Our quartz shop sorts blanks by frequency and activity on worn-out equipment that can no longer be repaired. We need a bench frequency sorter: the operator plugs in one piece of quartz, reads it and bins it by hand.

1. It covers quartz from 1 to 60 MHz. Bins are as narrow as 50 Hz at 10 MHz, so readings must be to 5 Hz or finer, renewed within 2 s and legible from 2 m.
2. It shows activity so that the operator can find the peak while tuning. Quartz of equal resistance reads alike within 15 % from 4 to 60 MHz.
3. Drive power is adjustable at least from 0.1 to 1 mW.
4. It takes finished crystals with leads or pins of 0.43 to 1.02 mm at 4.88 mm spacing, and pins of 1.27 mm at 12.34 mm. Our fixtures for bare blanks use the latter pins, plus a 4 mm earth plug on a short lead.
5. The crystal socket is used 100 times a day. It must be replaceable from the front in 10 minutes with the case closed.
6. The instrument must not slide on a laminate bench when a fixture is pushed in with 20 N.
7. Space is 360 mm wide, 400 mm deep and 185 mm high, without the mains plug. Mass is at most 5.5 kg.
8. Supply is 220 V, 50 Hz, through a standard C13 cord, at most 15 W. It runs all shift at 10 to 40 °C, without a fan.
9. Protection is IP20. Exposed metal measures at most 0.1 ohm to the earth pin.
10. The front and the contacts are wiped with alcohol.
11. We need 500 a year at a works cost of no more than €350 each.

The maker is a small instrument workshop. It can spend €8,000 in all on tools for this product, and one person assembles each unit with hand tools.

The designer's answer:

**What the quartz asks for**

Sixty megahertz read to the hertz is 60,000,000, so I need eight digits. A counter gate of 1 s gives 1 Hz and a gate of 0.1 s gives 10 Hz. The brief wants 5 Hz, so the long gate does the sorting and the short one helps while tuning. One button picks the gate, one the decimal place, and a third is the mains switch.

An ordinary parallel-resonance oscillator is simpler, but the socket's capacitance pulls its frequency and its level says little about the quartz. I choose a series-resonance loop with low resistance at both ends of the socket. The current through the quartz then falls as its resistance rises, and that current is the activity reading. A potentiometer sets the drive. For the reading I take a moving-coil meter with a 90 degree swing: a needle shows a passing peak better than changing figures do.

An air capacitor of 10 to 200 pF tunes the tank. With about 25 pF of strays, one band spans √(225/35) = 2.5 to 1. Five bands would need 2.27 each merely to touch; six need 1.98 and leave more room for overlap. So the band switch has six positions, 30 degrees apart.

**Keeping 60 MHz off long wires**

My first thought is one large board on the floor, wired to the controls. At 60 MHz, with 60 pF in the tank, the coil is 1/((2π × 60 MHz)² × 60 pF) = 0.12 µH. A 60 mm wire adds roughly half of that, so this layout loses.

Instead the oscillator board stands upright behind the controls. The band switch is soldered straight into it. The switch body is 14.5 mm deep, and 16 mm standoffs put the board 14.8 mm behind the plate that carries the switch. The crystal socket plugs onto a header on the same board. In the tank, only the tuning capacitor needs leads, with runs of 16 and 25 mm. The price is that these two must be unsoldered before the board comes out.

The controls sit on a steel sub-panel, not on the visible front. Mounting them through the front would save a sheet, but then nuts and meter edges show, and the painted panel takes every push. With 10.8 mm between the two sheets, the meter's 10 mm bezel fits behind its window. The front panel stays a flat 1.5 mm aluminium sheet with engraved ticks. The sub-panel can also be wired while it is bare.

The display is two bought four-digit modules, 101 mm wide together, with digits 14 mm high. At one two-hundredth of the viewing distance, 2 m asks for 10 mm. The socket is low in the middle and the tuning knob low on the right. Between the socket block and the knob's skirt there are 74 mm for a hand holding a fixture.

**A socket that wears**

Two silvered phosphor bronze clips, 7.5 mm wide, each accept a pin at either spacing. They stand in a milled acetal block and are soldered to a small circuit board behind it. The unit is held by two screws from the front and unplugs from its header. A moulded block would be cheaper by the piece, but its mould would take most of the tool money. Beam arithmetic gives 3 to 4 N from each leaf on a 1.27 mm pin, and pushing two pins past the flared lips of four leaves then takes up to 4 × 4 × tan(40° + 11°) = 20 N at a friction of 0.2; to be tested.

**Supply, heat and earth**

A switching supply would be light and cool, but its harmonics fall in the band I measure. The 15 W allowance lets me use a transformer and linear regulators. The secondary carries up to 0.6 A at 12 V, or 7.2 VA, so a 10 VA core will do. It stands at the back, about 160 mm behind the oscillator's tinned shield. The mains wires run down the left side, about 100 mm from the oscillator board.

After the rectifier there are about 15.5 V. At 0.3 A on 5 V and 0.1 A on 9 V, the regulators lose 3.15 + 0.65 = 3.8 W. They share one bent aluminium sink. At 26 mm long I estimate it at 13 K/W, which is too much when the mains is high. So it is 40 mm long, with walls of the same height, and comes to 13 × 26/40 = 8.5 K/W by area. Its far end runs cooler, so I count on 10 K/W. At the same depth in the case, each side of the cover has 24 slots, 3 mm wide, in two rows.

Paint makes screwed joints poor earth paths, so base, cover, sub-panel and front panel each get a wire to a stud on bare metal, with a crimped tag for every wire. The frame is earthed by its screws, whose threads must stay free of paint.

**Steel or aluminium, and the front edge**

The mass is limited from both sides. Cover, base, rear panel and sub-panel come to about 3.6 kg in steel, and the whole to about 4.9 kg. On rubber feet with friction of 0.5, it resists 4.9 × 9.81 × 0.5 = 24 N. The same sheets in aluminium would leave 2.5 kg and 12 N, and the instrument would slide. Steel of 1.5 mm throughout would add about 1.25 kg and break the 5.5 kg limit. So the cover is 1.0 mm and the chassis 1.2 mm, laser cut, bent and powder coated; the hidden sub-panel is zinc plated. This route needs no special tools, which suits 500 a year. Threads in thin sheet are clinch parts, which ask for holes clear of the bends.

The front needs an edge that holds the panel and hides the raw ends of the cover. A die-cast frame exceeds the tool budget by itself, and milling it from plate turns most of the plate into chips. One extruded aluminium section needs only a modest die. Two rails and two stiles, mitre-sawn, slide over the panel's edges and are screwed on from behind. The mitre lines stay faintly visible.

Knobs, caps, meter, controls, displays, inlet and transformer are bought, which avoids moulds. Spare ways and two connector series make the wire headers on each board unlike, so a plug cannot go into the wrong one there.

**Putting it together**

Clinch parts go into the sheets first, which takes a press; the rest is work for one person with hand tools. The base gets feet, transformer and power board. The sub-panel gets meter, controls and their wires, then the oscillator and counter boards. The oscillator board goes on with the band switch loose in it; the switch is soldered once its nut and the board's screws are tight. Front panel, socket, frame and knobs follow. Front and rear assemblies are screwed to the base and the mains wires connected. The cover lies beside the case while its earth lead is bolted on, then it is lowered and screwed down.

**Against the brief**

The model that follows doesn't yet have the band ranges I ask for under activity, nor the finer tuning under bins, and it can't be released without them.

- Range, 1 to 60 MHz: estimated at 0.9 to 70 MHz; to be tested.
- Reading: 1 Hz against 5 Hz with the 1 s gate, which leaves 1 s for renewal within 2 s, and digits 14 mm high against 10 mm; met. The counter's time base isn't specified yet: it must hold 0.5 ppm for 5 Hz at 10 MHz, and its drift is to be tested.
- Bins of 50 Hz at 10 MHz: missed as drawn, by estimate; to be tested. I expect the tuning knob to pull about 1 ppm, or 10 Hz, per degree, so the operator must find the peak within half a degree to read to 5 Hz. That is 0.09 mm at the skirt, too fine for a knob straight on the shaft: a reduction drive or a fine trimmer must be added.
- Equal activity within 15 %: missed at the low end of the top band, which I expect to read 30 % low. The band below reaches 36 MHz and should be used up to there. The front must say so: each band's range has to be engraved at its tick, the top one from 36 MHz once tests confirm that the band below gets that far. Elsewhere I expect 7 %; to be tested.
- Drive: estimated at 0.03 to 2 mW, depending on the quartz; to be tested.
- Pins and earth plug: they fit. At 4.88 mm spacing the pins press near the clips' edges, so their grip is to be tested.
- Socket change: two screws and a plug, from the front with the case closed, far less than 10 minutes' work; met. Wear life is to be tested.
- Sliding: 24 N against 20 N by calculation; to be tested on the real bench top.
- Size: 325 × 335 × 165 mm over screw heads, knobs, inlet and feet, in a space of 360 × 400 × 185 mm; met.
- Mass: about 4.9 kg of the 5.5 kg allowed; met.
- Power: about 7 W in use through a C14 inlet, and about 10 W with both supplies at their greatest current, against 15 W; met.
- Heat without a fan: with 50 °C inside the case and the sink at 10 K/W, the 5 V regulator's junction comes to about 104 °C against 125 °C. Mains 10 % high makes 17.3 V after the rectifier and 4.5 W in all, and the junction reaches 50 + 4.5 × 10 + 3.7 × 5 = 114 °C; to be tested. With the sink 26 mm long it would be 127 °C.
- IP20: slots of 3 mm, gaps of 0.6 mm round knobs and caps, and socket mouths of 8 × 7.5 mm all stop the 12 mm test finger; met. Nothing is sealed against liquid.
- Earth: the longest path has about 0.54 m of 0.75 mm² wire, 14 milliohms, plus joints, against 0.1 ohm; to be tested on every unit. The jack's exposed ring is wired only to the oscillator board's ground; the board must join that to the sub-panel at a standoff, which the model doesn't show.
- Alcohol: panel, acetal and contacts are suited to it; the ABS knobs and caps are to be tested. The display window and the meter's cover are acrylic, which may craze, so one clear polyester film covers both. It is 0.25 mm thick and glued behind the front panel, where 0.8 mm is free before the meter. It can't close the gap round the meter's zero screw, so what alcohol does to the acrylic there is to be tested.
- Works cost and tools: not costed; both must be worked out before release, against €350 each and €8,000 in all. Bent sheet, bought controls and the absence of moulds serve it.

design.py (build123d, millimetres) builds the pieces and their assembly, and ends with product, the parts list, where each made piece names the folder of its shop programs. Its other words: bodies: what moves as one, the first standing still; joins: how the copies of a body hold; joints: a tree, each at 0 in the pose drawn; flexible: thin and springy; stops: copies that meet at the end of a range; order: each copy with the way it comes from, and how far; show: about six seconds of the product at work; yearly: how many are made in a year; spec: the ratings, loads, sizes and flows of such a product; harnesses: wires and cables with their ends, holds and runs, cut to length. Part 1 of 2:

FILE: design.py
"""Quartz crystal blank frequency sorter: 1 to 60 MHz in six bands, eight digits, activity meter."""
from math import asin, atan, cos, degrees, radians, sin, tan

from build123d import *


# Case. Places on the front are (x, height) from the panel's middle; y runs back from the frame's face.
WIDTH, HEIGHT, DEPTH, CORNER_R = 320, 155, 320, 3
FOOT_D, FOOT_H, FOOT_SEAT = 20, 10, 2.8
MID_Z = FOOT_H + HEIGHT / 2
COVER_T, CHASSIS_T, PANEL_T = 1, 1.2, 1.5
COVER_PLAY = 0.4  # a side, for the powder coat and the bends' scatter
CHASSIS_W = WIDTH - 2 * (COVER_T + COVER_PLAY)
PLAY = 0.2
M3_CLEAR, M4_CLEAR = 3.4, 4.5
CLINCH_HOLE = {3: 4.2, 4: 5.4}  # self-clinching nuts and standoffs

# Depths behind the frame's face
STEP_Y, PANEL_Y, SEAM_Y = 2, 4, 12
PANEL_BACK = PANEL_Y + PANEL_T
SOCKET_POST, BOARD_POST, OSC_POST = 12, 8, 16  # standoff lengths
SUB_BACK = PANEL_BACK + SOCKET_POST
SUB_Y = SUB_BACK - CHASSIS_T

# Front frame: four lengths of one aluminium section, which meet in mitres
RIM_W, FRAME_W, RIM_R, SECTION_R, MITRE = 4.5, 8, 0.8, 0.4, 45
FRAME_WALL, REBATE, GROOVE_Y, LIP_Y, SOLE_Y, SOLE_W, ROOT_R = 3, 1.8, 3.7, 7.5, 11.3, 10.5, 1.2
FRAME_SCREW_IN, FRAME_SCREW_END = 6, 17.5

# Front panel
TOP_ROW, LOW_ROW, LEFT_COLUMN, RIGHT_COLUMN = 42, -48, -59.5, 107.5
DISPLAY, DISPLAY_WINDOW = (-37.5, TOP_ROW), (104, 20)
METER_VIEW, METER_WINDOW = (RIGHT_COLUMN, TOP_ROW), (58, 31)
ZERO, ZERO_D = (RIGHT_COLUMN, 14.5), 7
DRIVE, BAND, TUNE = (LEFT_COLUMN, 0), (66, 0), (RIGHT_COLUMN, LOW_ROW)
BUTTON_PITCH = 35.5
BUTTONS = [(LEFT_COLUMN - n * BUTTON_PITCH, LOW_ROW) for n in (2, 1, 0)]  # power, decimal place, gate time
SOCKET, JACK = (0, -33.5), (0, -60)
CONTROL_GAP = 0.6  # round knobs, caps and the zero screw
BANDS, BAND_STEP, BAND_SET = 6, 30, 15
TICK_W, TICK_DEPTH, BAND_TICK, END_TICK = 0.5, 0.3, (15, 19.5), (11.5, 14)  # ticks: from and to radius
WINDOW_T, WINDOW_LAP, PANEL_PLAY = 2, 6, 1
FILM, FILM_SIZE, FILM_T = (23.5, TOP_ROW), (238, 43), 0.25  # laps the windows of display and meter, and ends above the zero screw

# Knobs and buttons
KNOB_Y, KNOB_H = 5, 17
BAND_KNOB_D, BAND_KNOB_TOP, BAND_FLUTES = 26, 23, 24
SKIRT_D, SKIRT_H, GRIP_D, GRIP_Z, GRIP_TOP, GRIP_FLUTES = 20, 7, 15.5, 10, 13.5, 12
INDEX_W, INDEX_DEPTH = 1.2, 0.6
KNOB_WALL, HUB_D, KNOB_BORE_L = 2, 9.5, 13
RIB_R, RIB_PRESS = 0.5, 0.2  # crush ribs in knobs and caps
SHAFT_D, SHAFT_L, SHAFT_FLAT, FLAT_L = 6, 25, 1.5, 15  # 6 mm D shaft, 4.5 over the flat
CAP_D, CAP_H, CAP_Y, DRAFT = 11, 12, 10, 1
CAP_CORE_D, CAP_CORE_DEPTH = 6.5, 5
STEM, STEM_L, TRAVEL, SWITCH_SCREWS, SWITCH_L = 3.3, 17, 3, 20, 24

# Test socket: takes HC-49/U leads and HC-25/U pins 4.88 apart, and HC-6/U pins 12.34 apart.
# Bare blanks lie in the user's electrode fixture, which plugs in on HC-6/U pins and a 4 mm plug in the jack below.
BLOCK_W, BLOCK_H, BLOCK_T, BLOCK_R, BLOCK_SCREWS, SINK_D = 47, 29, 12, 1, 36, 6.72
CLIP_PITCH, CLIP_DROP, CLIP_W, CLIP_FLARE, CLIP_LIP, LIP_R = 11, 5.5, 7.5, 40, 3.4, 1
CLIPS = [(side * CLIP_PITCH / 2, -CLIP_DROP) for side in (-1, 1)]
MOUTH = (8, 7.5)  # its sides guide the pins; its roof and floor stop the lips of a clip that is levered
MOUTH_DEPTH, POCKET, POCKET_DEPTH, POCKET_R = 4.5, (23, 5.6), 8.1, 1.6
RECESS, RECESS_DROP, RECESS_DEPTH, BACKING_T, SOCKET_WINDOW = (8, 7), 1.5, 2.5, 1, (24, 14)  # room for solder joints
CLIP_T, CLIP_R, CLIP_BACK = 0.25, 0.5, 4.6
THROAT, THROAT_GAP, THROAT_R = (7.5, 9.3), 0.05, 1.5  # from and to, over the clip's back
TAIL_W, TAIL_L, TAIL_SPAN, TAIL_RELIEF, TAIL_HOLE = 1.2, 2.2, 6, 0.3, 1.5
PIN, PIN_PITCH, PIN_TAIL, PIN_HOLE = 0.64, 2.54, 3, 1  # pin headers
PLUG_H, HEADER_H, HEADER_POST, HEADER_WINDOW = 8.5, 19, 6, 10
JACK_D, JACK_H, JACK_RING, JACK_NECK, JACK_L = 12.5, 7, 8.5, 8, 14

# Meter
METER, METER_FACE, METER_T = (RIGHT_COLUMN, 32.5), (64, 56), 10
BARREL_D, BARREL_L = 48, 28
METER_STUDS, METER_TERMINALS = [(-26, 22), (26, -22)], [(-10, 0), (10, 0)]
DIAL, DIAL_Z, PIVOT, MAGNET_D = (54, 50), 4, (0, -10), 24
POINTER_L, SCALE_R, SWING, DIVISIONS = 32, 25, 90, 20

# Band switch, potentiometer and tuning capacitor
BAND_BUSH, POT_BUSH, BUSH_L = 10, 7, 7
BAND_PEG, POT_PEG, PEG_HOLE = 10.5, 7.8, 3.1
BAND_PIN_R, BAND_COMMON_R, BAND_PIN_HOLE = 10.75, 5, 1.5
BUSHES = [(DRIVE, POT_BUSH, POT_PEG), (BAND, BAND_BUSH, BAND_PEG), (TUNE, BAND_BUSH, BAND_PEG)]
POT_LUGS = [(x, -16, -3.5) for x in (-5, 0, 5)]
VANES, VANE_PITCH, VANE_T, VANE_R = 16, 1.2, 0.3, 15
TUNE_LUGS = [(-19.5, 12, -3.5), (-19.5, 0, -3.5)]  # stator, rotor
TAB_W, TAB_T, TAB_L = 2.8, 0.5, 7  # DIN 46244 tabs of the push switches and the transformer
SWITCH_LUGS = [(x, y, -SWITCH_L - TAB_L / 2) for y in (-4, 4) for x in (-4, 4)]  # each pole joins a lower tab to the one above

# Chassis; places on the base are (x, y) from its middle
FLANGE_H, LONG_FLANGE, SIDE_FLANGE, RELIEF, SCREW_IN = 18, 260, 100, 1.5, 11
BASE_L, BASE_SIDE, BASE_SIDE_L = DEPTH - SEAM_Y - PLAY, 22, 280
BASE_Y = DEPTH - BASE_L / 2
FLOOR_SCREW_X = (-110, 0, 110)
BULKHEAD_SCREW_Y = (SUB_Y + SCREW_IN, DEPTH - SCREW_IN)
HIGH_SCREW, LOW_SCREW, LOW_SCREW_Y = 40, 13, (-110, 110)
FOOT_GRID = (270, 240, 2, 2)
VENT, VENT_PITCH, VENTS, VENT_ROWS, VENT_Y = (30, 3), 8, 12, 70, 230
TRANSFORMER, TRANSFORMER_SCREWS = (-80, 70), 62
COIL = (31.5, 40)
PRIMARY, SECONDARY = [[(x, side * (COIL[1] + TAB_L) / 2, 32) for x in (-8, 8)] for side in (-1, 1)]
INLET, INLET_CUT, INLET_SCREWS = (115, -25), (27.5, 32), 40  # IEC 60320 C14, as seen from behind
INLET_TABS, INLET_PINS = [(-7, 3, -28), (7, 3, -28), (0, 7, -28)], (12, 12, 15)  # live, neutral, earth

# Earth: flush M4 clinch studs and crimped ring tags, one wire to a tag. The inlet's wire has a stud to itself;
# the bonds start from two further studs in the rear panel. The front panel's stud lies under the socket
REAR_EARTHS = [(70, -25), (70, -52), (-65, 40)]  # inlet; base and sub-panel; cover
SUB_EARTHS = [(-25, -62), (BUTTONS[0][0] + BUTTON_PITCH / 2, -12)]  # to the front panel; from the rear panel
BASE_EARTH, PANEL_EARTH, COVER_EARTH = (-70, 115), (0, -23), (130, MID_Z)
STUD_D, STUD_L, LOCK_T = 4, 10, 0.5
TAG_D, TAG_T, TAG_L, CRIMP_D, CRIMP_L = 8, 0.8, 12, 3.2, 5  # DIN 46234 4-1
TAG_TURNS = [(270,), (0,), (45,), (180,), (90,), (0, 180), (180,), (270,)]  # the tags on each stud
GROMMET, GROMMET_HOLE, GROMMET_BORE = (-40, PANEL_EARTH[1]), 14, 10  # the bore passes a crimped tag
GROMMET_D, GROMMET_H, GROMMET_GROOVE = 18, 5.5, 1.5

# What holds the wires: P-clips on the mains trunk, tie mounts elsewhere. Each stands at its screw, and the bundle runs along its y
P_CLIP_NYLON_D = 7  # diameter of the cable or bundle that it holds
P_CLIP_NYLON_W = 10  # width of the band
P_CLIP_NYLON_T = 1.2  # thickness of the band
P_CLIP_NYLON_BEND = 1  # inner radius of the upper leg's bend
P_CLIP_NYLON_HOLE = 4.4  # screw hole
P_CLIP_NYLON_HX = 11.5  # from the cable's axis to the screw
P_CLIP_NYLON_END = 16.5  # from the cable's axis to the legs' end
CLIP_LEGS, WASHER_T = 2 * P_CLIP_NYLON_T + 0.2, 0.8
HOLD_REACH, HOLD_W = 11, 10  # tie mount: from the screw to the bundle; width
MOUNT_T, MOUNT_H, MOUNT_BRIDGE, TIE_SLOT = 2, 5.5, 4, (5, 2)  # for ties up to 4.8 wide
MAINS_X, SUPPLY_X, RISER_X = BUTTONS[0][0], 45, LEFT_COLUMN - BUTTON_PITCH / 2
CABLE_CLIPS = [Pos(MAINS_X + P_CLIP_NYLON_HX, y) for y in (-55, -5)]
BASE_MOUNTS = [Pos(x, y) * Rot(0, 0, turn) * Pos(HOLD_REACH, 0) for x, y, turn in (
    (MAINS_X, 70, 180), (-35, 98, 270), (SUPPLY_X, 0, 0), (SUPPLY_X, -70, 0), (-50, -100, 90))]  # mains; secondary; three for the supplies
REAR_MOUNT, COVER_MOUNT = (-110, REAR_EARTHS[2][1] + HOLD_REACH), (175, COVER_EARTH[1] + HOLD_REACH)
# In the sub-panel a tie goes round the bridge between two slots, which is wider than any bundle on it
SUB_BRIDGE = 6
SUB_TIES = {name: Pos(x, z) * Rot(0, 0, turn) for name, x, z, turn in (
    ("buttons", RISER_X, -26, 0), ("riser", RISER_X, -2, 0), ("counter", -114, 17, 55),
    ("pot", -40, -42, 50), ("drive", 11, -50, 90), ("detector", -15, -7, 90), ("meter", 48, 24, 135))}

# Circuit boards; places are from each board's middle, seen from its parts
BOARD_T, BOARD_R, BOARD_HOLE, BOARD_EDGE = 1.6, 2, 3.2, 5
OSC, OSC_SIZE, COUNTER_SIZE, POWER, POWER_SIZE = (28, -14), (112, 66), (140, 44), (40, 70), (110, 70)
OSC_SWITCH, OSC_SOCKET = [(OSC[0] - x, z - OSC[1]) for x, z in (BAND, SOCKET)]
DIGIT_PITCH, DIGIT_H, DIGIT_W, DIGIT_SLANT, MODULE, MODULE_LIFT = 12.7, 12.8, 6.6, 8, (50.3, 19, 8), 7
MODULES = [(side * 2 * DIGIT_PITCH, 0) for side in (1, -1)]
MODULE_PINS = (PIN_PITCH, 15.24, 6, 2)
SHIELD, SHIELD_SIZE, SHIELD_H, SHIELD_T, SHIELD_LIFT, EAR, EAR_Y = (10, 2), (66, 52), 12, 0.5, 1, 10, -12
SINK, SINK_W, SINK_L, SINK_H, SINK_T = (15, 21), 60, 40, 40, 1.5  # one for both regulators, whose tabs are at ground
SINK_HOLES = -7  # from the sink's middle, so that the regulators' leads pass in front of it
REGULATOR_SPAN, REGULATOR_REACH, REGULATOR_PITCH = 32, 16.66, 2.54  # TO-220
REGULATORS = [(SINK[0] + side * REGULATOR_SPAN / 2, SINK[1] + SINK_HOLES) for side in (-1, 1)]
# JST headers for the harness: first pin, direction, ways, pitch. Meter and controls take the smaller PH series, which no supply lead fits;
# spare ways make the headers of each board unlike
XH, PH = 2.5, 2
OSC_PLUGS = {"supply": ((-18, -28), 0, 4, XH), "meter": ((50, 6), 90, 2, PH), "signal": ((50, 15), 90, 3, XH), "drive": ((-3, -28), 0, 3, PH)}
COUNTER_PLUGS = {"supply": ((65, -2), 90, 2, XH), "signal": ((-57, -17), 0, 3, XH), "decimal": ((53, -17), 0, 2, PH), "gate": ((42, -17), 0, 3, PH)}
POWER_PLUGS = {"ac": ((-50, 7), 90, 3, XH), "5 V": ((-3, -29), 0, 2, XH), "9 V": ((27, -29), 0, 4, XH)}
JACK_PAD, TUNE_PADS = (OSC[0], -29), ((-52, -14), 270)  # the short leads of the jack and the tuning capacitor are soldered in

ON, UNDER = (Align.CENTER, Align.CENTER, Align.MIN), (Align.CENTER, Align.CENTER, Align.MAX)
OUTWARD = (Align.MIN, Align.CENTER)


def front(spot, y, turn=0):
    """A place on the front, with z toward the operator."""
    return Pos(spot[0], y, MID_Z + spot[1]) * Rot(90, 0, 0) * Rot(0, 0, turn)


def grid(place, *pattern):
    return [place * spot for spot in GridLocations(*pattern)]


def pair(place, span):
    return grid(place, span, 0, 2, 1)


def corners(size):
    """A board's screws."""
    return grid(Pos(), size[0] - 2 * BOARD_EDGE, size[1] - 2 * BOARD_EDGE, 2, 2)


def frame_screws(length):
    return pair(Pos(0, FRAME_SCREW_IN), length - 2 * FRAME_SCREW_END)


RAILS = [Rot(0, 0, turn) * Pos(0, -HEIGHT / 2) for turn in (0, 180)]
STILES = [Rot(0, 0, turn) * Pos(0, -WIDTH / 2) for turn in (90, 270)]
FRAME_SCREWS = [bar * screw for bars, length in ((RAILS, WIDTH), (STILES, HEIGHT)) for bar in bars for screw in frame_screws(length)]
SHIELD_SCREWS = pair(Pos(SHIELD) * Pos(0, EAR_Y), SHIELD_SIZE[0] + EAR)
OSC_SCREWS = corners(OSC_SIZE) + SHIELD_SCREWS


def panel_ticks():
    """Centre, angle and radii of each tick."""
    return ([(BAND, BAND_SET + n * BAND_STEP, BAND_TICK) for n in range(BANDS)]
            + [(knob, angle, END_TICK) for knob in (DRIVE, TUNE) for angle in (0, 180)])


def flange(heading, reach, width, height, t, up=True, radius=None):
    """A square bend and its leg on a sheet that lies on z = 0; reach and height are outside sizes."""
    inner = radius or t
    outer = inner + t
    with BuildPart() as bent:
        with BuildSketch(Plane.XZ):
            with Locations((reach - outer, outer)):
                Circle(outer)
                Circle(inner, mode=Mode.SUBTRACT)
                Rectangle(outer, outer, align=(Align.MIN, Align.MAX), mode=Mode.INTERSECT)
            with Locations((reach, outer)):
                Rectangle(t, height - outer, align=(Align.MAX, Align.MIN))
        extrude(amount=width / 2, both=True)
    return Rot(0, 0, heading) * (Pos() if up else Pos(0, 0, t) * Rot(180, 0, 0)) * bent.part


# ---------------------------------------------------------------- case

def frame_section():
    """Corners as (in from the outside, depth). A groove takes the panel, the sole the screws, and a rebate the cover and the base."""
    face = [(0, 0), (RIM_W, 0), (RIM_W, STEP_Y), (FRAME_W, STEP_Y)]
    groove = [(FRAME_W, GROOVE_Y), (FRAME_WALL, GROOVE_Y), (FRAME_WALL, PANEL_BACK), (FRAME_W, PANEL_BACK), (FRAME_W, LIP_Y)]
    roots = [(FRAME_WALL, LIP_Y), (FRAME_WALL, SOLE_Y)]
    sole = [(SOLE_W, SOLE_Y), (SOLE_W, SUB_Y), (REBATE, SUB_Y), (REBATE, SEAM_Y), (0, SEAM_Y)]
    with BuildSketch() as profile:
        Polygon(*[(inset, SUB_Y - depth) for inset, depth in reversed(face + groove + roots + sole)], align=None)
        for spots, radius in ((face[:1], RIM_R), (roots, ROOT_R), (groove[1:] + sole[:-1], SECTION_R)):
            fillet([profile.vertices().sort_by_distance((inset, SUB_Y - depth))[0] for inset, depth in spots], radius)
    return profile.sketch


def frame_bar(length):
    """One side of the frame, on its sole, with its outside at y = 0."""
    with BuildPart() as bar:
        with BuildSketch(Plane.YZ):
            add(frame_section())
        extrude(amount=length / 2 + 1, both=True)
        with BuildSketch():
            RectangleRounded(length, 2 * SOLE_W, CORNER_R, align=(Align.CENTER, Align.MIN))
            Trapezoid(length, 2 * SOLE_W, MITRE, align=(Align.CENTER, Align.MIN), mode=Mode.INTERSECT)
        extrude(amount=SUB_Y, mode=Mode.INTERSECT)
        with Locations(*frame_screws(length)):
            Cylinder(1.5, SUB_Y - SOLE_Y, align=ON, mode=Mode.SUBTRACT)  # M3
    return bar.part


def make_frame_rail():
    return frame_bar(WIDTH)


def make_frame_stile():
    return frame_bar(HEIGHT)


def make_front_panel():
    inset = FRAME_WALL + PANEL_PLAY
    with BuildPart() as panel:
        with BuildSketch():
            RectangleRounded(WIDTH - 2 * inset, HEIGHT - 2 * inset, 2)
            for spot, size in ((DISPLAY, DISPLAY_WINDOW), (METER_VIEW, METER_WINDOW)):
                with Locations(spot):
                    RectangleRounded(*size, 0.8, mode=Mode.SUBTRACT)
            for spots, d in (([BAND], BAND_KNOB_D), ([DRIVE, TUNE], SKIRT_D), (BUTTONS, CAP_D), ([ZERO], ZERO_D)):
                with Locations(*spots):
                    Circle(d / 2 + CONTROL_GAP, mode=Mode.SUBTRACT)
            with Locations(JACK):
                Circle((JACK_NECK + PLAY) / 2, mode=Mode.SUBTRACT)
            with Locations(PANEL_EARTH):
                Circle(STUD_D / 2, mode=Mode.SUBTRACT)
            with Locations(SOCKET):  # screws and plug of the socket
                with GridLocations(BLOCK_SCREWS, 0, 2, 1):
                    Circle(M3_CLEAR / 2, mode=Mode.SUBTRACT)
                with Locations((0, -CLIP_DROP / 2)):
                    RectangleRounded(*SOCKET_WINDOW, 2, mode=Mode.SUBTRACT)
        extrude(amount=PANEL_T)
        with BuildSketch(Plane.XY.offset(PANEL_T)):
            for centre, angle, (inner, outer) in panel_ticks():
                with Locations(centre), PolarLocations(inner, 1, angle):
                    Rectangle(outer - inner, TICK_W, align=OUTWARD)
        extrude(amount=-TICK_DEPTH, mode=Mode.SUBTRACT)
    return panel.part


def make_window():
    with BuildPart() as window:
        with BuildSketch():
            RectangleRounded(*[size + 2 * WINDOW_LAP for size in DISPLAY_WINDOW], 2)
        extrude(amount=WINDOW_T)
    return window.part


def make_film():
    """Keeps alcohol off the acrylic of the display window and the meter."""
    with BuildPart() as film:
        with BuildSketch():
            RectangleRounded(*FILM_SIZE, 2)
        extrude(amount=FILM_T)
    return film.part


def bulkhead():
    """The flanged plate of sub-panel and rear panel."""
    t = CHASSIS_T
    flanges = [(0, CHASSIS_W / 2, SIDE_FLANGE), (180, CHASSIS_W / 2, SIDE_FLANGE), (270, HEIGHT / 2 - t, LONG_FLANGE), (90, HEIGHT / 2 - COVER_T, LONG_FLANGE)]
    with BuildPart() as plate:
        with BuildSketch():
            RectangleRounded(CHASSIS_W - 2 * PLAY, HEIGHT - 2 * (t + PLAY), 2)
            for heading, reach, width in flanges:
                with PolarLocations(reach - 2 * t, 1, heading):
                    Rectangle(FLANGE_H, width + 2 * RELIEF, align=OUTWARD, mode=Mode.SUBTRACT)
                    with GridLocations(0, width + RELIEF, 1, 2):
                        SlotOverall(2 * RELIEF, RELIEF, mode=Mode.SUBTRACT)
        extrude(amount=t)
        add([flange(*sizes, FLANGE_H, t, False) for sizes in flanges])
        with BuildSketch(Plane.YZ):
            with Locations((HIGH_SCREW, t - SCREW_IN)):
                Circle(CLINCH_HOLE[3] / 2)
        extrude(amount=WIDTH, both=True, mode=Mode.SUBTRACT)
        with BuildSketch(Plane.XZ):
            with Locations(*[(x, t - SCREW_IN) for x in FLOOR_SCREW_X]):
                Circle(CLINCH_HOLE[3] / 2)
        extrude(amount=HEIGHT, mode=Mode.SUBTRACT)
    return plate.part


def make_sub_panel():
    with BuildPart() as panel:
        add(bulkhead())
        with BuildSketch():
            with Locations(DISPLAY):
                RectangleRounded(DISPLAY_WINDOW[0], DISPLAY_WINDOW[1] + 2, 1)
            for spot, screws in ((DISPLAY, corners(COUNTER_SIZE)), (OSC, OSC_SCREWS), (SOCKET, pair(Pos(), BLOCK_SCREWS))):
                with Locations(spot), Locations(*[(-screw.position.X, screw.position.Y) for screw in screws]):
                    Circle(CLINCH_HOLE[3] / 2)
            for spots, d in ((FRAME_SCREWS, M3_CLEAR), (SUB_EARTHS, STUD_D), ([GROMMET], GROMMET_HOLE)):
                with Locations(*spots):
                    Circle(d / 2)
            with Locations(*SUB_TIES.values()), GridLocations(SUB_BRIDGE + TIE_SLOT[1], 0, 2, 1):
                SlotOverall(*TIE_SLOT, rotation=90)
            with Locations(METER):
                Circle(BARREL_D / 2 + 0.5)
                with Locations(*METER_STUDS):
                    Circle(M3_CLEAR / 2)
            for spot, bush, peg in BUSHES:
                with Locations(spot):
                    Circle((bush + 0.3) / 2)
                    with Locations((-peg, 0)):
                        Circle(PEG_HOLE / 2)
            with Locations(*BUTTONS):
                Circle(4)
                with GridLocations(SWITCH_SCREWS, 0, 2, 1):
                    Circle(M3_CLEAR / 2)
            with Locations(SOCKET):
                Circle(HEADER_WINDOW / 2)
            with Locations(JACK):
                Circle(JACK_D / 2)
        extrude(amount=CHASSIS_T, mode=Mode.SUBTRACT)
    return panel.part


def make_rear_panel():
    with BuildPart() as panel:
        add(bulkhead())
        with BuildSketch():
            with Locations(INLET):
                RectangleRounded(*INLET_CUT, 2)
                with GridLocations(INLET_SCREWS, 0, 2, 1):
                    Circle(CLINCH_HOLE[3] / 2)
            with Locations(*REAR_EARTHS, REAR_MOUNT):
                Circle(STUD_D / 2)
        extrude(amount=CHASSIS_T, mode=Mode.SUBTRACT)
    return panel.part


def make_base():
    t = CHASSIS_T
    with BuildPart() as base:
        with BuildSketch():
            RectangleRounded(CHASSIS_W - 2 * PLAY, BASE_L, 2)
            with PolarLocations(CHASSIS_W / 2 - 2 * t, 2):
                Rectangle(BASE_SIDE, BASE_SIDE_L + 2 * RELIEF, align=OUTWARD, mode=Mode.SUBTRACT)
                with GridLocations(0, BASE_SIDE_L + RELIEF, 1, 2):
                    SlotOverall(2 * RELIEF, RELIEF, mode=Mode.SUBTRACT)
            with Locations(*[(x, y - BASE_Y) for x in FLOOR_SCREW_X for y in BULKHEAD_SCREW_Y]):
                Circle(M3_CLEAR / 2, mode=Mode.SUBTRACT)
            with Locations(*[Pos(POWER) * screw for screw in corners(POWER_SIZE)]):
                Circle(CLINCH_HOLE[3] / 2, mode=Mode.SUBTRACT)
            with Locations(*GridLocations(*FOOT_GRID), *pair(Pos(TRANSFORMER), TRANSFORMER_SCREWS), *BASE_MOUNTS, *CABLE_CLIPS):
                Circle(CLINCH_HOLE[4] / 2, mode=Mode.SUBTRACT)
            with Locations(BASE_EARTH):
                Circle(STUD_D / 2, mode=Mode.SUBTRACT)
        extrude(amount=t)
        add([flange(heading, CHASSIS_W / 2, BASE_SIDE_L, BASE_SIDE, t) for heading in (0, 180)])
        with BuildSketch(Plane.YZ):
            with Locations(*[(y, LOW_SCREW) for y in LOW_SCREW_Y]):
                Circle(CLINCH_HOLE[3] / 2)
        extrude(amount=WIDTH, both=True, mode=Mode.SUBTRACT)
    return base.part


COVER_L, COVER_Y, COVER_Z = BASE_L, BASE_Y, FOOT_H + HEIGHT - COVER_T
COVER_SCREWS = [(y, MID_Z + HIGH_SCREW) for y in BULKHEAD_SCREW_Y] + [(BASE_Y + y, FOOT_H + LOW_SCREW) for y in LOW_SCREW_Y]


def make_cover():
    with BuildPart() as cover:
        Box(WIDTH - 2 * CORNER_R, COVER_L, COVER_T, align=ON)
        add([flange(heading, WIDTH / 2, COVER_L, HEIGHT - CORNER_R, COVER_T, False, CORNER_R - COVER_T) for heading in (0, 180)])
        with BuildSketch(Plane.YZ):  # screw holes and vents in both sides
            with Locations(*[(y - COVER_Y, z - COVER_Z) for y, z in COVER_SCREWS]):
                Circle(2)
            with Locations((VENT_Y - COVER_Y, MID_Z - COVER_Z)), GridLocations(VENT_PITCH, VENT_ROWS, VENTS, 2):
                SlotOverall(*VENT, rotation=90)
        extrude(amount=WIDTH, both=True, mode=Mode.SUBTRACT)
        with BuildSketch(Plane.YZ):
            with Locations(*[(y - COVER_Y, z - COVER_Z) for y, z in (COVER_EARTH, COVER_MOUNT)]):
                Circle(STUD_D / 2)
        extrude(amount=WIDTH, mode=Mode.SUBTRACT)
    return cover.part


# ---------------------------------------------------------------- knobs and caps, bought

def flutes(count, low_d, low_z, top_d, radius, depth):
    """Round cutters that lean with a knob's cone."""
    lean = degrees(atan((low_d - top_d) / 2 / (KNOB_H - low_z)))
    with BuildPart() as cutters:
        with PolarLocations(low_d / 2 + radius - depth, count, 180 / count), Locations(Pos(0, 0, low_z) * Rot(0, -lean, 0)):
            Cylinder(radius, KNOB_H - low_z + 1, align=ON)
    return cutters.part


def knob_bore():
    """Three crush ribs press a D shaft on the flat, which lies opposite the index"""
    with BuildPart() as bore:
        Cylinder((SHAFT_D + PLAY) / 2, KNOB_BORE_L, align=ON)
        split(bisect_by=Plane.YZ.offset(-SHAFT_FLAT))
        with Locations((0, 0, KNOB_BORE_L)), PolarLocations((SHAFT_D - RIB_PRESS) / 2 + RIB_R, 3, -90, 270):
            Cylinder(RIB_R, KNOB_BORE_L / 2, align=UNDER, mode=Mode.SUBTRACT)
    return bore.part


def make_band_knob():
    roof = KNOB_H - KNOB_WALL
    grip_d = BAND_KNOB_D - (BAND_KNOB_D - BAND_KNOB_TOP) * SKIRT_H / KNOB_H
    with BuildPart() as knob:
        Cone(BAND_KNOB_D / 2, BAND_KNOB_TOP / 2, KNOB_H, align=ON)
        chamfer(knob.edges().sort_by(Axis.Z)[-1], 0.6)
        add(flutes(BAND_FLUTES, grip_d, SKIRT_H, BAND_KNOB_TOP, 1.2, 0.4), mode=Mode.SUBTRACT)
        Cone(BAND_KNOB_D / 2 - KNOB_WALL, BAND_KNOB_TOP / 2 - KNOB_WALL + 0.4, roof, align=ON, mode=Mode.SUBTRACT)
        Cone(HUB_D / 2, HUB_D / 2 + 0.15, roof, align=ON)
        add(knob_bore(), mode=Mode.SUBTRACT)
        with BuildSketch(Plane.XY.offset(KNOB_H)):
            Rectangle(BAND_KNOB_D, INDEX_W, align=OUTWARD)
        extrude(amount=-INDEX_DEPTH, mode=Mode.SUBTRACT)
    return knob.part


def make_small_knob():
    with BuildPart() as knob:
        with BuildSketch(Plane.XZ):
            Polygon((0, 0), (SKIRT_D / 2, 0), (SKIRT_D / 2 - 0.3, SKIRT_H), (GRIP_D / 2, GRIP_Z), (GRIP_TOP / 2, KNOB_H), (0, KNOB_H), align=None)
        revolve(axis=Axis.Z)
        add(knob_bore(), mode=Mode.SUBTRACT)
        chamfer(knob.edges().sort_by(Axis.Z)[-1], 0.6)
        add(flutes(GRIP_FLUTES, GRIP_D, GRIP_Z + 0.3, GRIP_TOP, 1.5, 0.4), mode=Mode.SUBTRACT)
        with BuildSketch(Plane.XZ):  # index groove down the skirt
            Polygon((GRIP_D / 2 + 0.2, GRIP_Z), (GRIP_D / 2 + 0.2, GRIP_Z - 2 * INDEX_DEPTH), (SKIRT_D / 2, SKIRT_H - 2 * INDEX_DEPTH), (SKIRT_D / 2, GRIP_Z), align=None)
        extrude(amount=INDEX_W / 2, both=True, mode=Mode.SUBTRACT)
    return knob.part


def make_button_cap():
    seat = CAP_Y - (SUB_BACK - STEM_L)
    with BuildPart() as cap:
        with BuildSketch():
            Circle(CAP_D / 2)
        extrude(amount=CAP_H, taper=DRAFT)
        fillet(cap.edges().sort_by(Axis.Z)[-1], 1.2)
        Cone(CAP_CORE_D / 2, CAP_CORE_D / 2 - 0.5, CAP_CORE_DEPTH, align=ON, mode=Mode.SUBTRACT)
        Box(STEM + PLAY, STEM + PLAY, seat, align=ON, mode=Mode.SUBTRACT)
        with Locations((0, 0, seat)), PolarLocations((STEM - RIB_PRESS) / 2 + RIB_R, 4):
            Cylinder(RIB_R, seat - CAP_CORE_DEPTH - 0.5, align=UNDER)
    return cap.part


# ---------------------------------------------------------------- test socket

def make_socket_block():
    with BuildPart() as block:
        with BuildSketch():
            RectangleRounded(BLOCK_W, BLOCK_H, BLOCK_R)
        extrude(amount=BLOCK_T)
        with BuildSketch(Plane.XY.offset(BLOCK_T)), Locations(*CLIPS):
            RectangleRounded(*MOUTH, POCKET_R)
        extrude(amount=-MOUTH_DEPTH, mode=Mode.SUBTRACT)
        for y, size, depth in ((-CLIP_DROP, POCKET, POCKET_DEPTH), (-RECESS_DROP, RECESS, RECESS_DEPTH)):
            with BuildSketch(), Locations((0, y)):
                RectangleRounded(*size, POCKET_R)
            extrude(amount=depth, mode=Mode.SUBTRACT)
        with Locations((0, 0, BLOCK_T)), GridLocations(BLOCK_SCREWS, 0, 2, 1):
            CounterSinkHole(M3_CLEAR / 2, SINK_D / 2, counter_sink_angle=90)
    return block.part


def make_socket_backing():
    """A small circuit board that carries the clips and their plug"""
    holes = [(pair(Pos(), BLOCK_SCREWS), BOARD_HOLE), (pair(Pos(), PIN_PITCH), PIN_HOLE), *[(pair(Pos(clip), TAIL_SPAN), TAIL_HOLE) for clip in CLIPS]]
    return bare_board((BLOCK_W, BLOCK_H), holes, BACKING_T, BLOCK_R)


def make_contact_clip():
    """Two leaves lean together to a flat throat, and flare out to lips at the block's face that lead the pin in; two tails are soldered in the backing."""
    throat = [Vector((CLIP_T + THROAT_GAP) / 2, z) for z in THROAT]
    lip = throat[1] + Vector(sin(radians(CLIP_FLARE)), cos(radians(CLIP_FLARE))) * CLIP_LIP
    leaf = [Vector(CLIP_BACK / 2, CLIP_T / 2), *throat, lip]
    with BuildSketch() as middle:  # the strip's centre line
        Polygon(*leaf, *[(-p.X, p.Y) for p in leaf[::-1]], align=None)
        fillet(middle.vertices().sort_by(Axis.Y)[2:6], THROAT_R + CLIP_T / 2)
        fillet(middle.vertices().sort_by(Axis.Y)[:2], CLIP_R + CLIP_T / 2)
    with BuildPart() as clip:
        with BuildSketch(Plane.YZ):
            trace(middle.edges().sort_by(Axis.Y)[:-1], line_width=CLIP_T)
        extrude(amount=CLIP_W / 2, both=True)
        fillet([edge for edge in clip.edges().sort_by(Axis.Z) if edge.length < LIP_R][-4:], LIP_R)
        with BuildSketch(), PolarLocations(TAIL_SPAN / 2 - CLIP_R, 2):
            Rectangle(CLIP_W, TAIL_W + 2 * TAIL_RELIEF, align=OUTWARD)
            with GridLocations(0, TAIL_W + TAIL_RELIEF, 1, 2):
                SlotOverall(2 * TAIL_RELIEF, TAIL_RELIEF)
        extrude(amount=CLIP_T, mode=Mode.SUBTRACT)
        add([flange(heading, TAIL_SPAN / 2 + CLIP_T, TAIL_W, TAIL_L + CLIP_T, CLIP_T, False, CLIP_R) for heading in (0, 180)])
    return clip.part


# ---------------------------------------------------------------- boards

def bare_board(size, holes, t=BOARD_T, radius=BOARD_R):
    with BuildPart() as board:
        with BuildSketch():
            RectangleRounded(*size, radius)
            for spots, d in holes:
                with Locations(*spots):
                    Circle(d / 2, mode=Mode.SUBTRACT)
        extrude(amount=t)
    return board.part


def band_pins():
    """The band switch's twelve ways, then its two commons, on the oscillator board."""
    return [Pos(OSC_SWITCH) * pin for pin in (*PolarLocations(BAND_PIN_R, 2 * BANDS, -75), *PolarLocations(BAND_COMMON_R, 2, -15))]


def make_oscillator_board():
    return bare_board(OSC_SIZE, [(OSC_SCREWS, BOARD_HOLE), (band_pins(), BAND_PIN_HOLE), (pair(Pos(OSC_SOCKET), PIN_PITCH), PIN_HOLE)])


def make_counter_board():
    return bare_board(COUNTER_SIZE, [(corners(COUNTER_SIZE), BOARD_HOLE), *[(grid(Pos(module), *MODULE_PINS), PIN_HOLE) for module in MODULES]])


def make_power_board():
    leads = [(grid(Pos(x, y - REGULATOR_REACH), REGULATOR_PITCH, 0, 3, 1), 1.1) for x, y in REGULATORS]
    return bare_board(POWER_SIZE, [(corners(POWER_SIZE), BOARD_HOLE), (REGULATORS, 3.5), *leads])


def make_shield():
    t, (length, width) = SHIELD_T, SHIELD_SIZE
    with BuildPart() as shield:
        with BuildSketch():
            Rectangle(length - 4 * t, width - 4 * t)
            with GridLocations(length - 4 * t, width - 4 * t, 2, 2):
                Circle(t, mode=Mode.SUBTRACT)  # corner reliefs
        extrude(amount=t)
        add([flange(heading, length / 2, width - 6 * t, SHIELD_H, t) for heading in (0, 180)])
        add([flange(heading, width / 2, length - 6 * t, SHIELD_H, t) for heading in (90, 270)])
        with Locations((0, EAR_Y, SHIELD_H)), PolarLocations(length / 2 - t, 2):  # screwed ears keep the walls off the tracks
            add(Rot(0, -90, 0) * Rot(180, 0, 0) * flange(0, SHIELD_LIFT, EAR, EAR + t, t))
        with Locations((0, EAR_Y)), GridLocations(length + EAR, 0, 2, 1):
            Hole(M3_CLEAR / 2)
    return shield.part


def make_heat_sink():
    with BuildPart() as sink:
        Box(SINK_W - 4 * SINK_T, SINK_L, SINK_T, align=ON)
        with Locations((0, SINK_HOLES)), GridLocations(REGULATOR_SPAN, 0, 2, 1):
            Hole(M3_CLEAR / 2)
        add([flange(heading, SINK_W / 2, SINK_L, SINK_H, SINK_T) for heading in (0, 180)])
    return sink.part


# ---------------------------------------------------------------- bought units

def make_meter_case():
    with BuildPart() as case:
        with BuildSketch():
            RectangleRounded(*METER_FACE, 2)
        extrude(amount=METER_T - 1)
        with Locations((0, 0, DIAL_Z)):
            Box(*DIAL, METER_T, align=ON, mode=Mode.SUBTRACT)
        Cylinder(BARREL_D / 2, BARREL_L, align=UNDER)
        with Locations(*METER_STUDS):
            Cylinder(1.5, 8, align=UNDER)
        with Locations((0, 0, -BARREL_L)), Locations(*METER_TERMINALS):
            Box(4, 0.8, 6, align=UNDER)
    return case.part


def make_meter_dial():
    with BuildPart() as dial:
        with BuildSketch(Plane.XY.offset(DIAL_Z)):
            Rectangle(*DIAL)
            with Locations(PIVOT):
                Circle(MAGNET_D / 2, mode=Mode.SUBTRACT)
        extrude(amount=0.5)
        with BuildSketch(Plane.XY.offset(DIAL_Z + 0.5)):
            for n in range(DIVISIONS + 1):
                with Locations(PIVOT), PolarLocations(SCALE_R, 1, 90 + SWING * (n / DIVISIONS - 0.5)):
                    Rectangle(2.5 if n % 4 else 4.5, TICK_W, align=OUTWARD)
        extrude(amount=-TICK_DEPTH, mode=Mode.SUBTRACT)
    return dial.part


def make_meter_movement():
    with BuildPart() as movement:
        Cylinder(MAGNET_D / 2, 2.5, align=ON)
        with Locations((0, 4, 0.5)):
            Box(28, 4, 2, align=ON)  # bridge
        Hole(0.55)
    return movement.part


def make_meter_pointer():
    with BuildPart() as pointer:
        Cylinder(0.5, 3, align=ON)
        with BuildSketch(Plane.XY.offset(3)):
            Circle(1.5)
            Rectangle(POINTER_L, 0.7, align=OUTWARD)
        extrude(amount=0.4)
    return pointer.part


def make_meter_glass():
    with BuildPart() as glass:
        with BuildSketch(Plane.XY.offset(METER_T)):
            RectangleRounded(*METER_FACE, 2)
            with Locations((0, ZERO[1] - METER[1])):
                Circle(2.05, mode=Mode.SUBTRACT)
        extrude(amount=-1)
    return glass.part


def make_meter_zero():
    with BuildPart() as zero:
        Cylinder(ZERO_D / 2, 3, align=ON)
        fillet(zero.edges().sort_by(Axis.Z)[-1], 0.6)
        Cylinder(2, 1.05, align=UNDER)
        with Locations((0, 0, -1.05)):
            Cylinder(2.8, 0.8, align=UNDER)
        with Locations((0, 0, 3)):
            Box(0.9, 4.5, 2, mode=Mode.SUBTRACT)
    return zero.part


def make_display_segments():
    """Four figures 8 with their points, on the light guide that joins them behind the face."""
    face = MODULE_LIFT + MODULE[2]
    slant = tan(radians(DIGIT_SLANT))
    with BuildPart() as segments:
        with Locations((0, 0, face - 1)):
            Box(MODULE[0] - 1, MODULE[1] - 2, 1, align=UNDER)
        with BuildSketch(Plane.XY.offset(face)):
            with GridLocations(DIGIT_PITCH, 0, 4, 1):
                with Locations(*[(y * slant, y) for y in (-DIGIT_H / 2, 0, DIGIT_H / 2)]):
                    Rectangle(DIGIT_W - 1.2, 1.2)
                with Locations(*[(x + y * slant, y) for x in (-DIGIT_W / 2, DIGIT_W / 2) for y in (-DIGIT_H / 4, DIGIT_H / 4)]):
                    Rectangle(1.2, DIGIT_H / 2 - 1.5, rotation=-DIGIT_SLANT)
                with Locations((DIGIT_W / 2 + 1, -DIGIT_H / 2)):
                    Circle(0.7)
        extrude(amount=-1)
    return segments.part


def make_display():
    with BuildPart() as display:
        with Locations((0, 0, MODULE_LIFT)):
            Box(*MODULE, align=ON)
        add(make_display_segments(), mode=Mode.SUBTRACT)
        with GridLocations(0, MODULE_PINS[1], 1, 2):
            Box(MODULE_PINS[0] * MODULE_PINS[2], 2.5, MODULE_LIFT, align=ON)  # socket strips
        with GridLocations(*MODULE_PINS):
            Box(PIN, PIN, PIN_TAIL, align=UNDER)
    return display.part


def make_socket_plug():
    with BuildPart() as plug:
        Box(2 * PIN_PITCH, PIN_PITCH, PLUG_H, align=ON)
        with GridLocations(PIN_PITCH, 0, 2, 1):
            Box(PIN, 0.4, PIN_TAIL, align=UNDER)
            with Locations((0, 0, PLUG_H)):
                Box(PIN, PIN, HEADER_POST + 0.5, align=UNDER, mode=Mode.SUBTRACT)
        chamfer([edge for mouth in plug.faces().sort_by(Axis.Z)[-1].inner_wires() for edge in mouth.edges()], 0.6)
    return plug.part


def make_socket_header():
    with BuildPart() as header:
        with Locations((0, 0, -PIN_TAIL)), GridLocations(PIN_PITCH, 0, 2, 1):
            Box(PIN, PIN, PIN_TAIL + HEADER_H + HEADER_POST, align=ON)
        with Locations((0, 0, 0), (0, 0, HEADER_H - PIN_PITCH)):
            Box(2 * PIN_PITCH, PIN_PITCH, PIN_PITCH, align=ON)
    return header.part


def make_control_shaft():
    """The flat faces -x."""
    with BuildPart() as shaft:
        with Locations((0, 0, SHAFT_L)):
            Cylinder(SHAFT_D / 2, SHAFT_L + 2, align=UNDER)
        chamfer(shaft.edges().sort_by(Axis.Z)[-1], 0.5)
        with Locations((-SHAFT_FLAT - SHAFT_D / 2, 0, SHAFT_L)):
            Box(SHAFT_D, SHAFT_D, FLAT_L, align=UNDER, mode=Mode.SUBTRACT)
    return shaft.part


def with_bush(body, bush, peg):
    """A control's body with its threaded bush, locating peg and bearing."""
    with BuildPart() as control:
        add(body)
        Cylinder(bush / 2, BUSH_L, align=ON)
        with Locations((-peg, 0, 0)):
            Box(0.9, 2.4, 3)
        with Locations((0, 0, -2)):
            Cylinder(SHAFT_D / 2 + 0.05, SHAFT_L, align=ON, mode=Mode.SUBTRACT)
    return control.part


def make_potentiometer():
    with BuildPart() as body:
        Cylinder(8.25, 8.5, align=UNDER)
        with Locations((0, -7, -2.6)):
            Box(14, 14, 1.4)
        with Locations(*POT_LUGS):
            Box(2.2, 6, 0.5)
    return with_bush(body.part, POT_BUSH, POT_PEG)


def make_band_switch():
    with BuildPart() as body:
        Cylinder(13, 14.5, align=UNDER)
        for radius, count in ((BAND_PIN_R, 2 * BANDS), (BAND_COMMON_R, 2)):
            with Locations((0, 0, -14.5)), PolarLocations(radius, count, 15):
                Box(0.5, 1.2, 3.8, align=UNDER)
    return with_bush(body.part, BAND_BUSH, BAND_PEG)


def make_tuning_capacitor():
    with BuildPart() as body:
        with Locations((0, 5, 0)):
            Box(36, 32, 4, align=UNDER)  # ceramic end plate
        with Locations((-14, 15, -4), (14, 15, -4)):
            Cylinder(1.5, VANES * VANE_PITCH + 2, align=UNDER)
        with Locations(*[(0, 10, -5.5 - n * VANE_PITCH) for n in range(VANES)]):
            Box(34, 18, VANE_T)
        with Locations((0, 0, -4)):
            Cylinder(SHAFT_D / 2 + 1, 30, align=UNDER, mode=Mode.SUBTRACT)
        Hole(SHAFT_D / 2 + 0.05)
        with Locations(*TUNE_LUGS):
            Box(5, 2.5, 0.5)
    return with_bush(body.part, BAND_BUSH, BAND_PEG)


def make_tuning_rotor():
    with BuildPart() as rotor:
        add(make_control_shaft())
        Cylinder(SHAFT_D / 2, VANES * VANE_PITCH + 6, align=UNDER)
        with BuildSketch(*[Plane.XY.offset(-5.5 - (n - 0.5) * VANE_PITCH) for n in range(VANES + 1)]):
            Circle(VANE_R)
            Rectangle(2 * VANE_R, VANE_R, align=(Align.CENTER, Align.MAX), mode=Mode.INTERSECT)
        extrude(amount=VANE_T / 2, both=True)
    return rotor.part


def make_push_switch():
    with BuildPart() as switch:
        with BuildSketch():
            RectangleRounded(SWITCH_SCREWS + 7, 10, 2)
            with GridLocations(SWITCH_SCREWS, 0, 2, 1):
                Circle(1.5, mode=Mode.SUBTRACT)  # M3
        extrude(amount=-3)
        Box(13, 16, SWITCH_L, align=UNDER)
        Box(STEM + PLAY, STEM + PLAY, 6, align=UNDER, mode=Mode.SUBTRACT)
        with Locations((0, 0, -6)):
            Box(6 + PLAY, 6 + PLAY, 6 + TRAVEL, align=UNDER, mode=Mode.SUBTRACT)
        with Locations(*SWITCH_LUGS):
            Box(TAB_T, TAB_W, TAB_L)
    return switch.part


def make_switch_stem():
    with BuildPart() as stem:
        with Locations((0, 0, -6)):
            Box(STEM, STEM, STEM_L + 6, align=ON)
            Box(6, 6, 6, align=UNDER)
    return stem.part


def make_jack_body():
    with BuildPart() as body:
        Cylinder(JACK_D / 2, JACK_H, align=ON)
        chamfer(body.edges().sort_by(Axis.Z)[-1], 0.6)
        Cylinder(JACK_NECK / 2, JACK_L, align=UNDER)
        Hole(2.8)
    return body.part


def make_jack_contact():
    with BuildPart() as contact:
        with Locations((0, 0, JACK_H)):
            Cylinder(JACK_RING / 2, 0.6, align=ON)
            Cylinder(2.8, JACK_H + JACK_L, align=UNDER)
        with Locations((0, 0, 2 - JACK_L)):
            Cylinder(2, 2 * JACK_L, align=ON, mode=Mode.SUBTRACT)  # 4 mm banana plug
        with Locations((0, 0, -JACK_L)):
            Box(4.8, 0.8, 8, align=UNDER)
    return contact.part


def make_inlet():
    with BuildPart() as inlet:
        with BuildSketch() as outline:
            Polygon((-15.5, -18), (15.5, -18), (25.8, 0), (15.5, 18), (-15.5, 18), (-25.8, 0), align=None)
            fillet(outline.vertices(), 5)
        extrude(amount=3)
        with BuildSketch():
            RectangleRounded(*[size - 2 * PLAY for size in INLET_CUT], 2.3)
        extrude(amount=-24)
        with BuildSketch(Plane.XY.offset(3)):  # mouth for an IEC 60320 C13 connector
            Polygon((-12.3, -3.3), (12.3, -3.3), (12.3, 8.3), (7.3, 13.3), (-7.3, 13.3), (-12.3, 8.3), align=None)
        extrude(amount=-16.5, mode=Mode.SUBTRACT)
        for (x, y, _), length in zip(INLET_TABS, INLET_PINS):
            with Locations((x, y, -13.5)):
                Box(2, 4, length, align=ON)
        with Locations(*INLET_TABS):
            Box(0.8, 4.8, 8)
        with Locations((0, 0, 3)), GridLocations(INLET_SCREWS, 0, 2, 1):
            CounterSinkHole(M3_CLEAR / 2, SINK_D / 2, counter_sink_angle=90)
        with BuildSketch(Plane.XY.offset(3)):  # fuse drawer
            with Locations((0, -10.2)):
                Rectangle(24, 8)
                Rectangle(23, 7, mode=Mode.SUBTRACT)
        extrude(amount=-1.5, mode=Mode.SUBTRACT)
    return inlet.part


def make_transformer_core():
    with BuildPart() as core:
        with BuildSketch():
            RectangleRounded(TRANSFORMER_SCREWS + 12, 22, 3)
            with GridLocations(TRANSFORMER_SCREWS, 0, 2, 1):
                Circle(M4_CLEAR / 2, mode=Mode.SUBTRACT)
        extrude(amount=1)
        with BuildSketch(Plane.XZ):  # EI 48 laminations in their strap
            with Locations((0, 21)):
                Rectangle(50, 42)
                with GridLocations(24, 0, 2, 1):
                    Rectangle(8, 24, mode=Mode.SUBTRACT)
        extrude(amount=11, both=True)
    return core.part


def make_transformer_coil():
    with BuildPart() as coil:
        with BuildSketch(Plane.XY.offset(9)):
            RectangleRounded(*COIL, 5)
            Rectangle(16, 22, mode=Mode.SUBTRACT)
        extrude(amount=24)
        with Locations(*PRIMARY, *SECONDARY):
            Box(TAB_W, TAB_L, TAB_T)
    return coil.part


def make_regulator():
    with BuildPart() as regulator:
        with Locations((0, -5, 0)):
            Box(10, 15.6, 1.3, align=ON)
        Hole(1.8)
        with Locations((0, -8.2, 0)):
            Box(10, 9.2, 4.4, align=ON)
        with Locations((0, -REGULATOR_REACH, 2.9)), GridLocations(REGULATOR_PITCH, 0, 3, 1):
            Box(0.8, 0.5, 7.5, align=UNDER)
            Box(0.8, 4.5, 0.5, align=(Align.CENTER, Align.MIN, Align.MAX))
    return regulator.part


def make_foot():
    with BuildPart() as foot:
        Cone(FOOT_D / 2 - 1.5, FOOT_D / 2, FOOT_H, align=UNDER)
        fillet(foot.edges().sort_by(Axis.Z)[0], 1.1)
        Hole(2.15)
        with Locations((0, 0, -FOOT_SEAT)):
            Cylinder(4.5, FOOT_H, align=UNDER, mode=Mode.SUBTRACT)
            Cylinder(5.3, 1, align=ON, mode=Mode.SUBTRACT)  # moulded-in washer
    return foot.part

def make_p_clip_nylon_band():
    r, b = P_CLIP_NYLON_D / 2 + P_CLIP_NYLON_T / 2, P_CLIP_NYLON_BEND + P_CLIP_NYLON_T / 2  # to the middle of the band: the loop, the upper leg's bend
    zl, zu = r + P_CLIP_NYLON_T / 2, 1.5 * P_CLIP_NYLON_T + 0.2
    fall = asin((zl - zu - b) / (r + b))
    xb = (r + b) * cos(fall)
    deg = degrees(fall)
    with BuildPart() as band:
        with BuildLine(Plane.XZ) as path:
            Line((P_CLIP_NYLON_END, P_CLIP_NYLON_T / 2), (0, P_CLIP_NYLON_T / 2))
            CenterArc((0, zl), r, -90, -270 - deg)
            CenterArc((xb, zu + b), b, 180 - deg, 90 + deg)
            Line((xb, zu), (P_CLIP_NYLON_END, zu))
        with BuildSketch(Plane(origin=(P_CLIP_NYLON_END, 0, P_CLIP_NYLON_T / 2), x_dir=(0, 1, 0), z_dir=(-1, 0, 0))):
            Rectangle(P_CLIP_NYLON_W, P_CLIP_NYLON_T)
        sweep(path=path.line)
        with Locations((P_CLIP_NYLON_HX, 0)):
            Cylinder(P_CLIP_NYLON_HOLE / 2, 10, mode=Mode.SUBTRACT)
        fillet(band.edges().filter_by(Axis.Z).group_by(Axis.X)[-1], 0.4 * P_CLIP_NYLON_W)  # the legs' rounded ends
    return band.part


def make_tie_mount():
    with BuildPart() as mount:
        with Locations((-HOLD_REACH, 0)):
            Box(MOUNT_BRIDGE, HOLD_W, MOUNT_H, align=ON)
            Box(HOLD_REACH, HOLD_W, MOUNT_T, align=(*OUTWARD, Align.MIN))
            with Locations((0, 0, MOUNT_T)):
                Box(MOUNT_BRIDGE, *TIE_SLOT, align=ON, mode=Mode.SUBTRACT)
        Cylinder(HOLD_W / 2, MOUNT_T, align=ON)
        Hole(M4_CLEAR / 2)
    return mount.part


def make_grommet():
    with BuildPart() as grommet:
        Cylinder(GROMMET_D / 2, GROMMET_H)
        Hole(GROMMET_BORE / 2)
        fillet(grommet.edges().filter_by(GeomType.CIRCLE), 0.8)
        with BuildSketch():
            Circle(GROMMET_D / 2)
            Circle(GROMMET_HOLE / 2, mode=Mode.SUBTRACT)
        extrude(amount=GROMMET_GROOVE / 2, both=True, mode=Mode.SUBTRACT)
    return grommet.part


def make_earth_tag():
    with BuildPart() as tag:
        with BuildSketch():
            Circle(TAG_D / 2)
            Rectangle(TAG_L - CRIMP_L + 0.5, CRIMP_D - 0.2, align=OUTWARD)
            Circle(2.15, mode=Mode.SUBTRACT)
        extrude(amount=TAG_T)
        with BuildSketch(Plane.YZ.offset(TAG_L)), Locations((0, CRIMP_D / 2)):
            Circle(CRIMP_D / 2 - 0.05)
            Circle(CRIMP_D / 2 - TAG_T - 0.1, mode=Mode.SUBTRACT)
        extrude(amount=-CRIMP_L)
    return tag.part


# ---------------------------------------------------------------- fasteners

def make_ring(outside, bore, height):
    with BuildPart() as ring:
        Cylinder(outside / 2, height, align=ON)
        Hole(bore / 2)
    return ring.part


def make_pan_screw(d, length):
    head_d, head_h = {3: (5.6, 2.4), 4: (8, 3.1)}[d]
    with BuildPart() as screw:
        Cylinder(head_d / 2, head_h, align=ON)
        fillet(screw.edges().sort_by(Axis.Z)[-1], head_h / 2)
        Cylinder(d / 2, length, align=UNDER)
        with Locations((0, 0, head_h)), PolarLocations(0, 2, angular_range=180):
            Box(d, d / 4, head_h, mode=Mode.SUBTRACT)
    return screw.part


def make_countersunk_screw(length):
    with BuildPart() as screw:
        Cone(1.5, SINK_D / 2, SINK_D / 2 - 1.5, align=UNDER)
        Cylinder(1.5, length, align=UNDER)
        with BuildSketch():
            RegularPolygon(1, 6, major_radius=False)
        extrude(amount=-1.3, mode=Mode.SUBTRACT)
    return screw.part


def make_nut(d, flats, height):
    with BuildPart() as nut:
        with BuildSketch():
            RegularPolygon(flats / 2, 6, major_radius=False)
            Circle(d / 2, mode=Mode.SUBTRACT)
        extrude(amount=height)
    return nut.part


def make_clinch_nut(d, outside, height):
    with BuildPart() as nut:
        Cylinder(outside / 2, height, align=ON)
        Cylinder(CLINCH_HOLE[d] / 2, 0.9, align=UNDER)
        Hole(d / 2)
    return nut.part


def make_earth_stud():
    with BuildPart() as stud:
        Cylinder(STUD_D / 2, STUD_L, align=ON)
        chamfer(stud.edges().sort_by(Axis.Z)[-1], 0.45)
    return stud.part


# ---------------------------------------------------------------- places

FLIP = Rot(0, 180, 0)
AT_BASE = Pos(0, BASE_Y, FOOT_H)
AT_FLOOR = AT_BASE * Pos(0, 0, CHASSIS_T)
AT_REAR = front((0, 0), DEPTH - CHASSIS_T) * FLIP
AT_INLET = AT_REAR * Pos(*INLET, CHASSIS_T)
AT_REAR_EARTHS = [AT_REAR * Pos(spot) * Rot(180, 0, 0) for spot in REAR_EARTHS]
AT_EARTHS = [AT_REAR_EARTHS[0], AT_FLOOR * Pos(BASE_EARTH), front(SUB_EARTHS[0], SUB_BACK) * FLIP, front(PANEL_EARTH, PANEL_BACK) * Rot(180, 0, 0),
             Pos(WIDTH / 2 - COVER_T, *COVER_EARTH) * Rot(0, -90, 0), *AT_REAR_EARTHS[1:], front(SUB_EARTHS[1], SUB_BACK) * FLIP]
AT_TAGS = [place * Pos(0, 0, LOCK_T + n * TAG_T) * Rot(0, 0, turn) for place, turns in zip(AT_EARTHS, TAG_TURNS) for n, turn in enumerate(turns)]
OVER_TAGS = [place * Pos(0, 0, LOCK_T + len(turns) * TAG_T) for place, turns in zip(AT_EARTHS, TAG_TURNS)]
AT_METER = front(METER, SUB_Y)
AT_PIVOT = AT_METER * Pos(*PIVOT, DIAL_Z)
AT_BLOCK = front(SOCKET, PANEL_Y - BACKING_T)
AT_OSC = front(OSC, SUB_Y + OSC_POST) * FLIP
AT_COUNTER = front(DISPLAY, SUB_Y + BOARD_POST) * FLIP
AT_POWER = AT_BASE * Pos(*POWER, BOARD_POST)
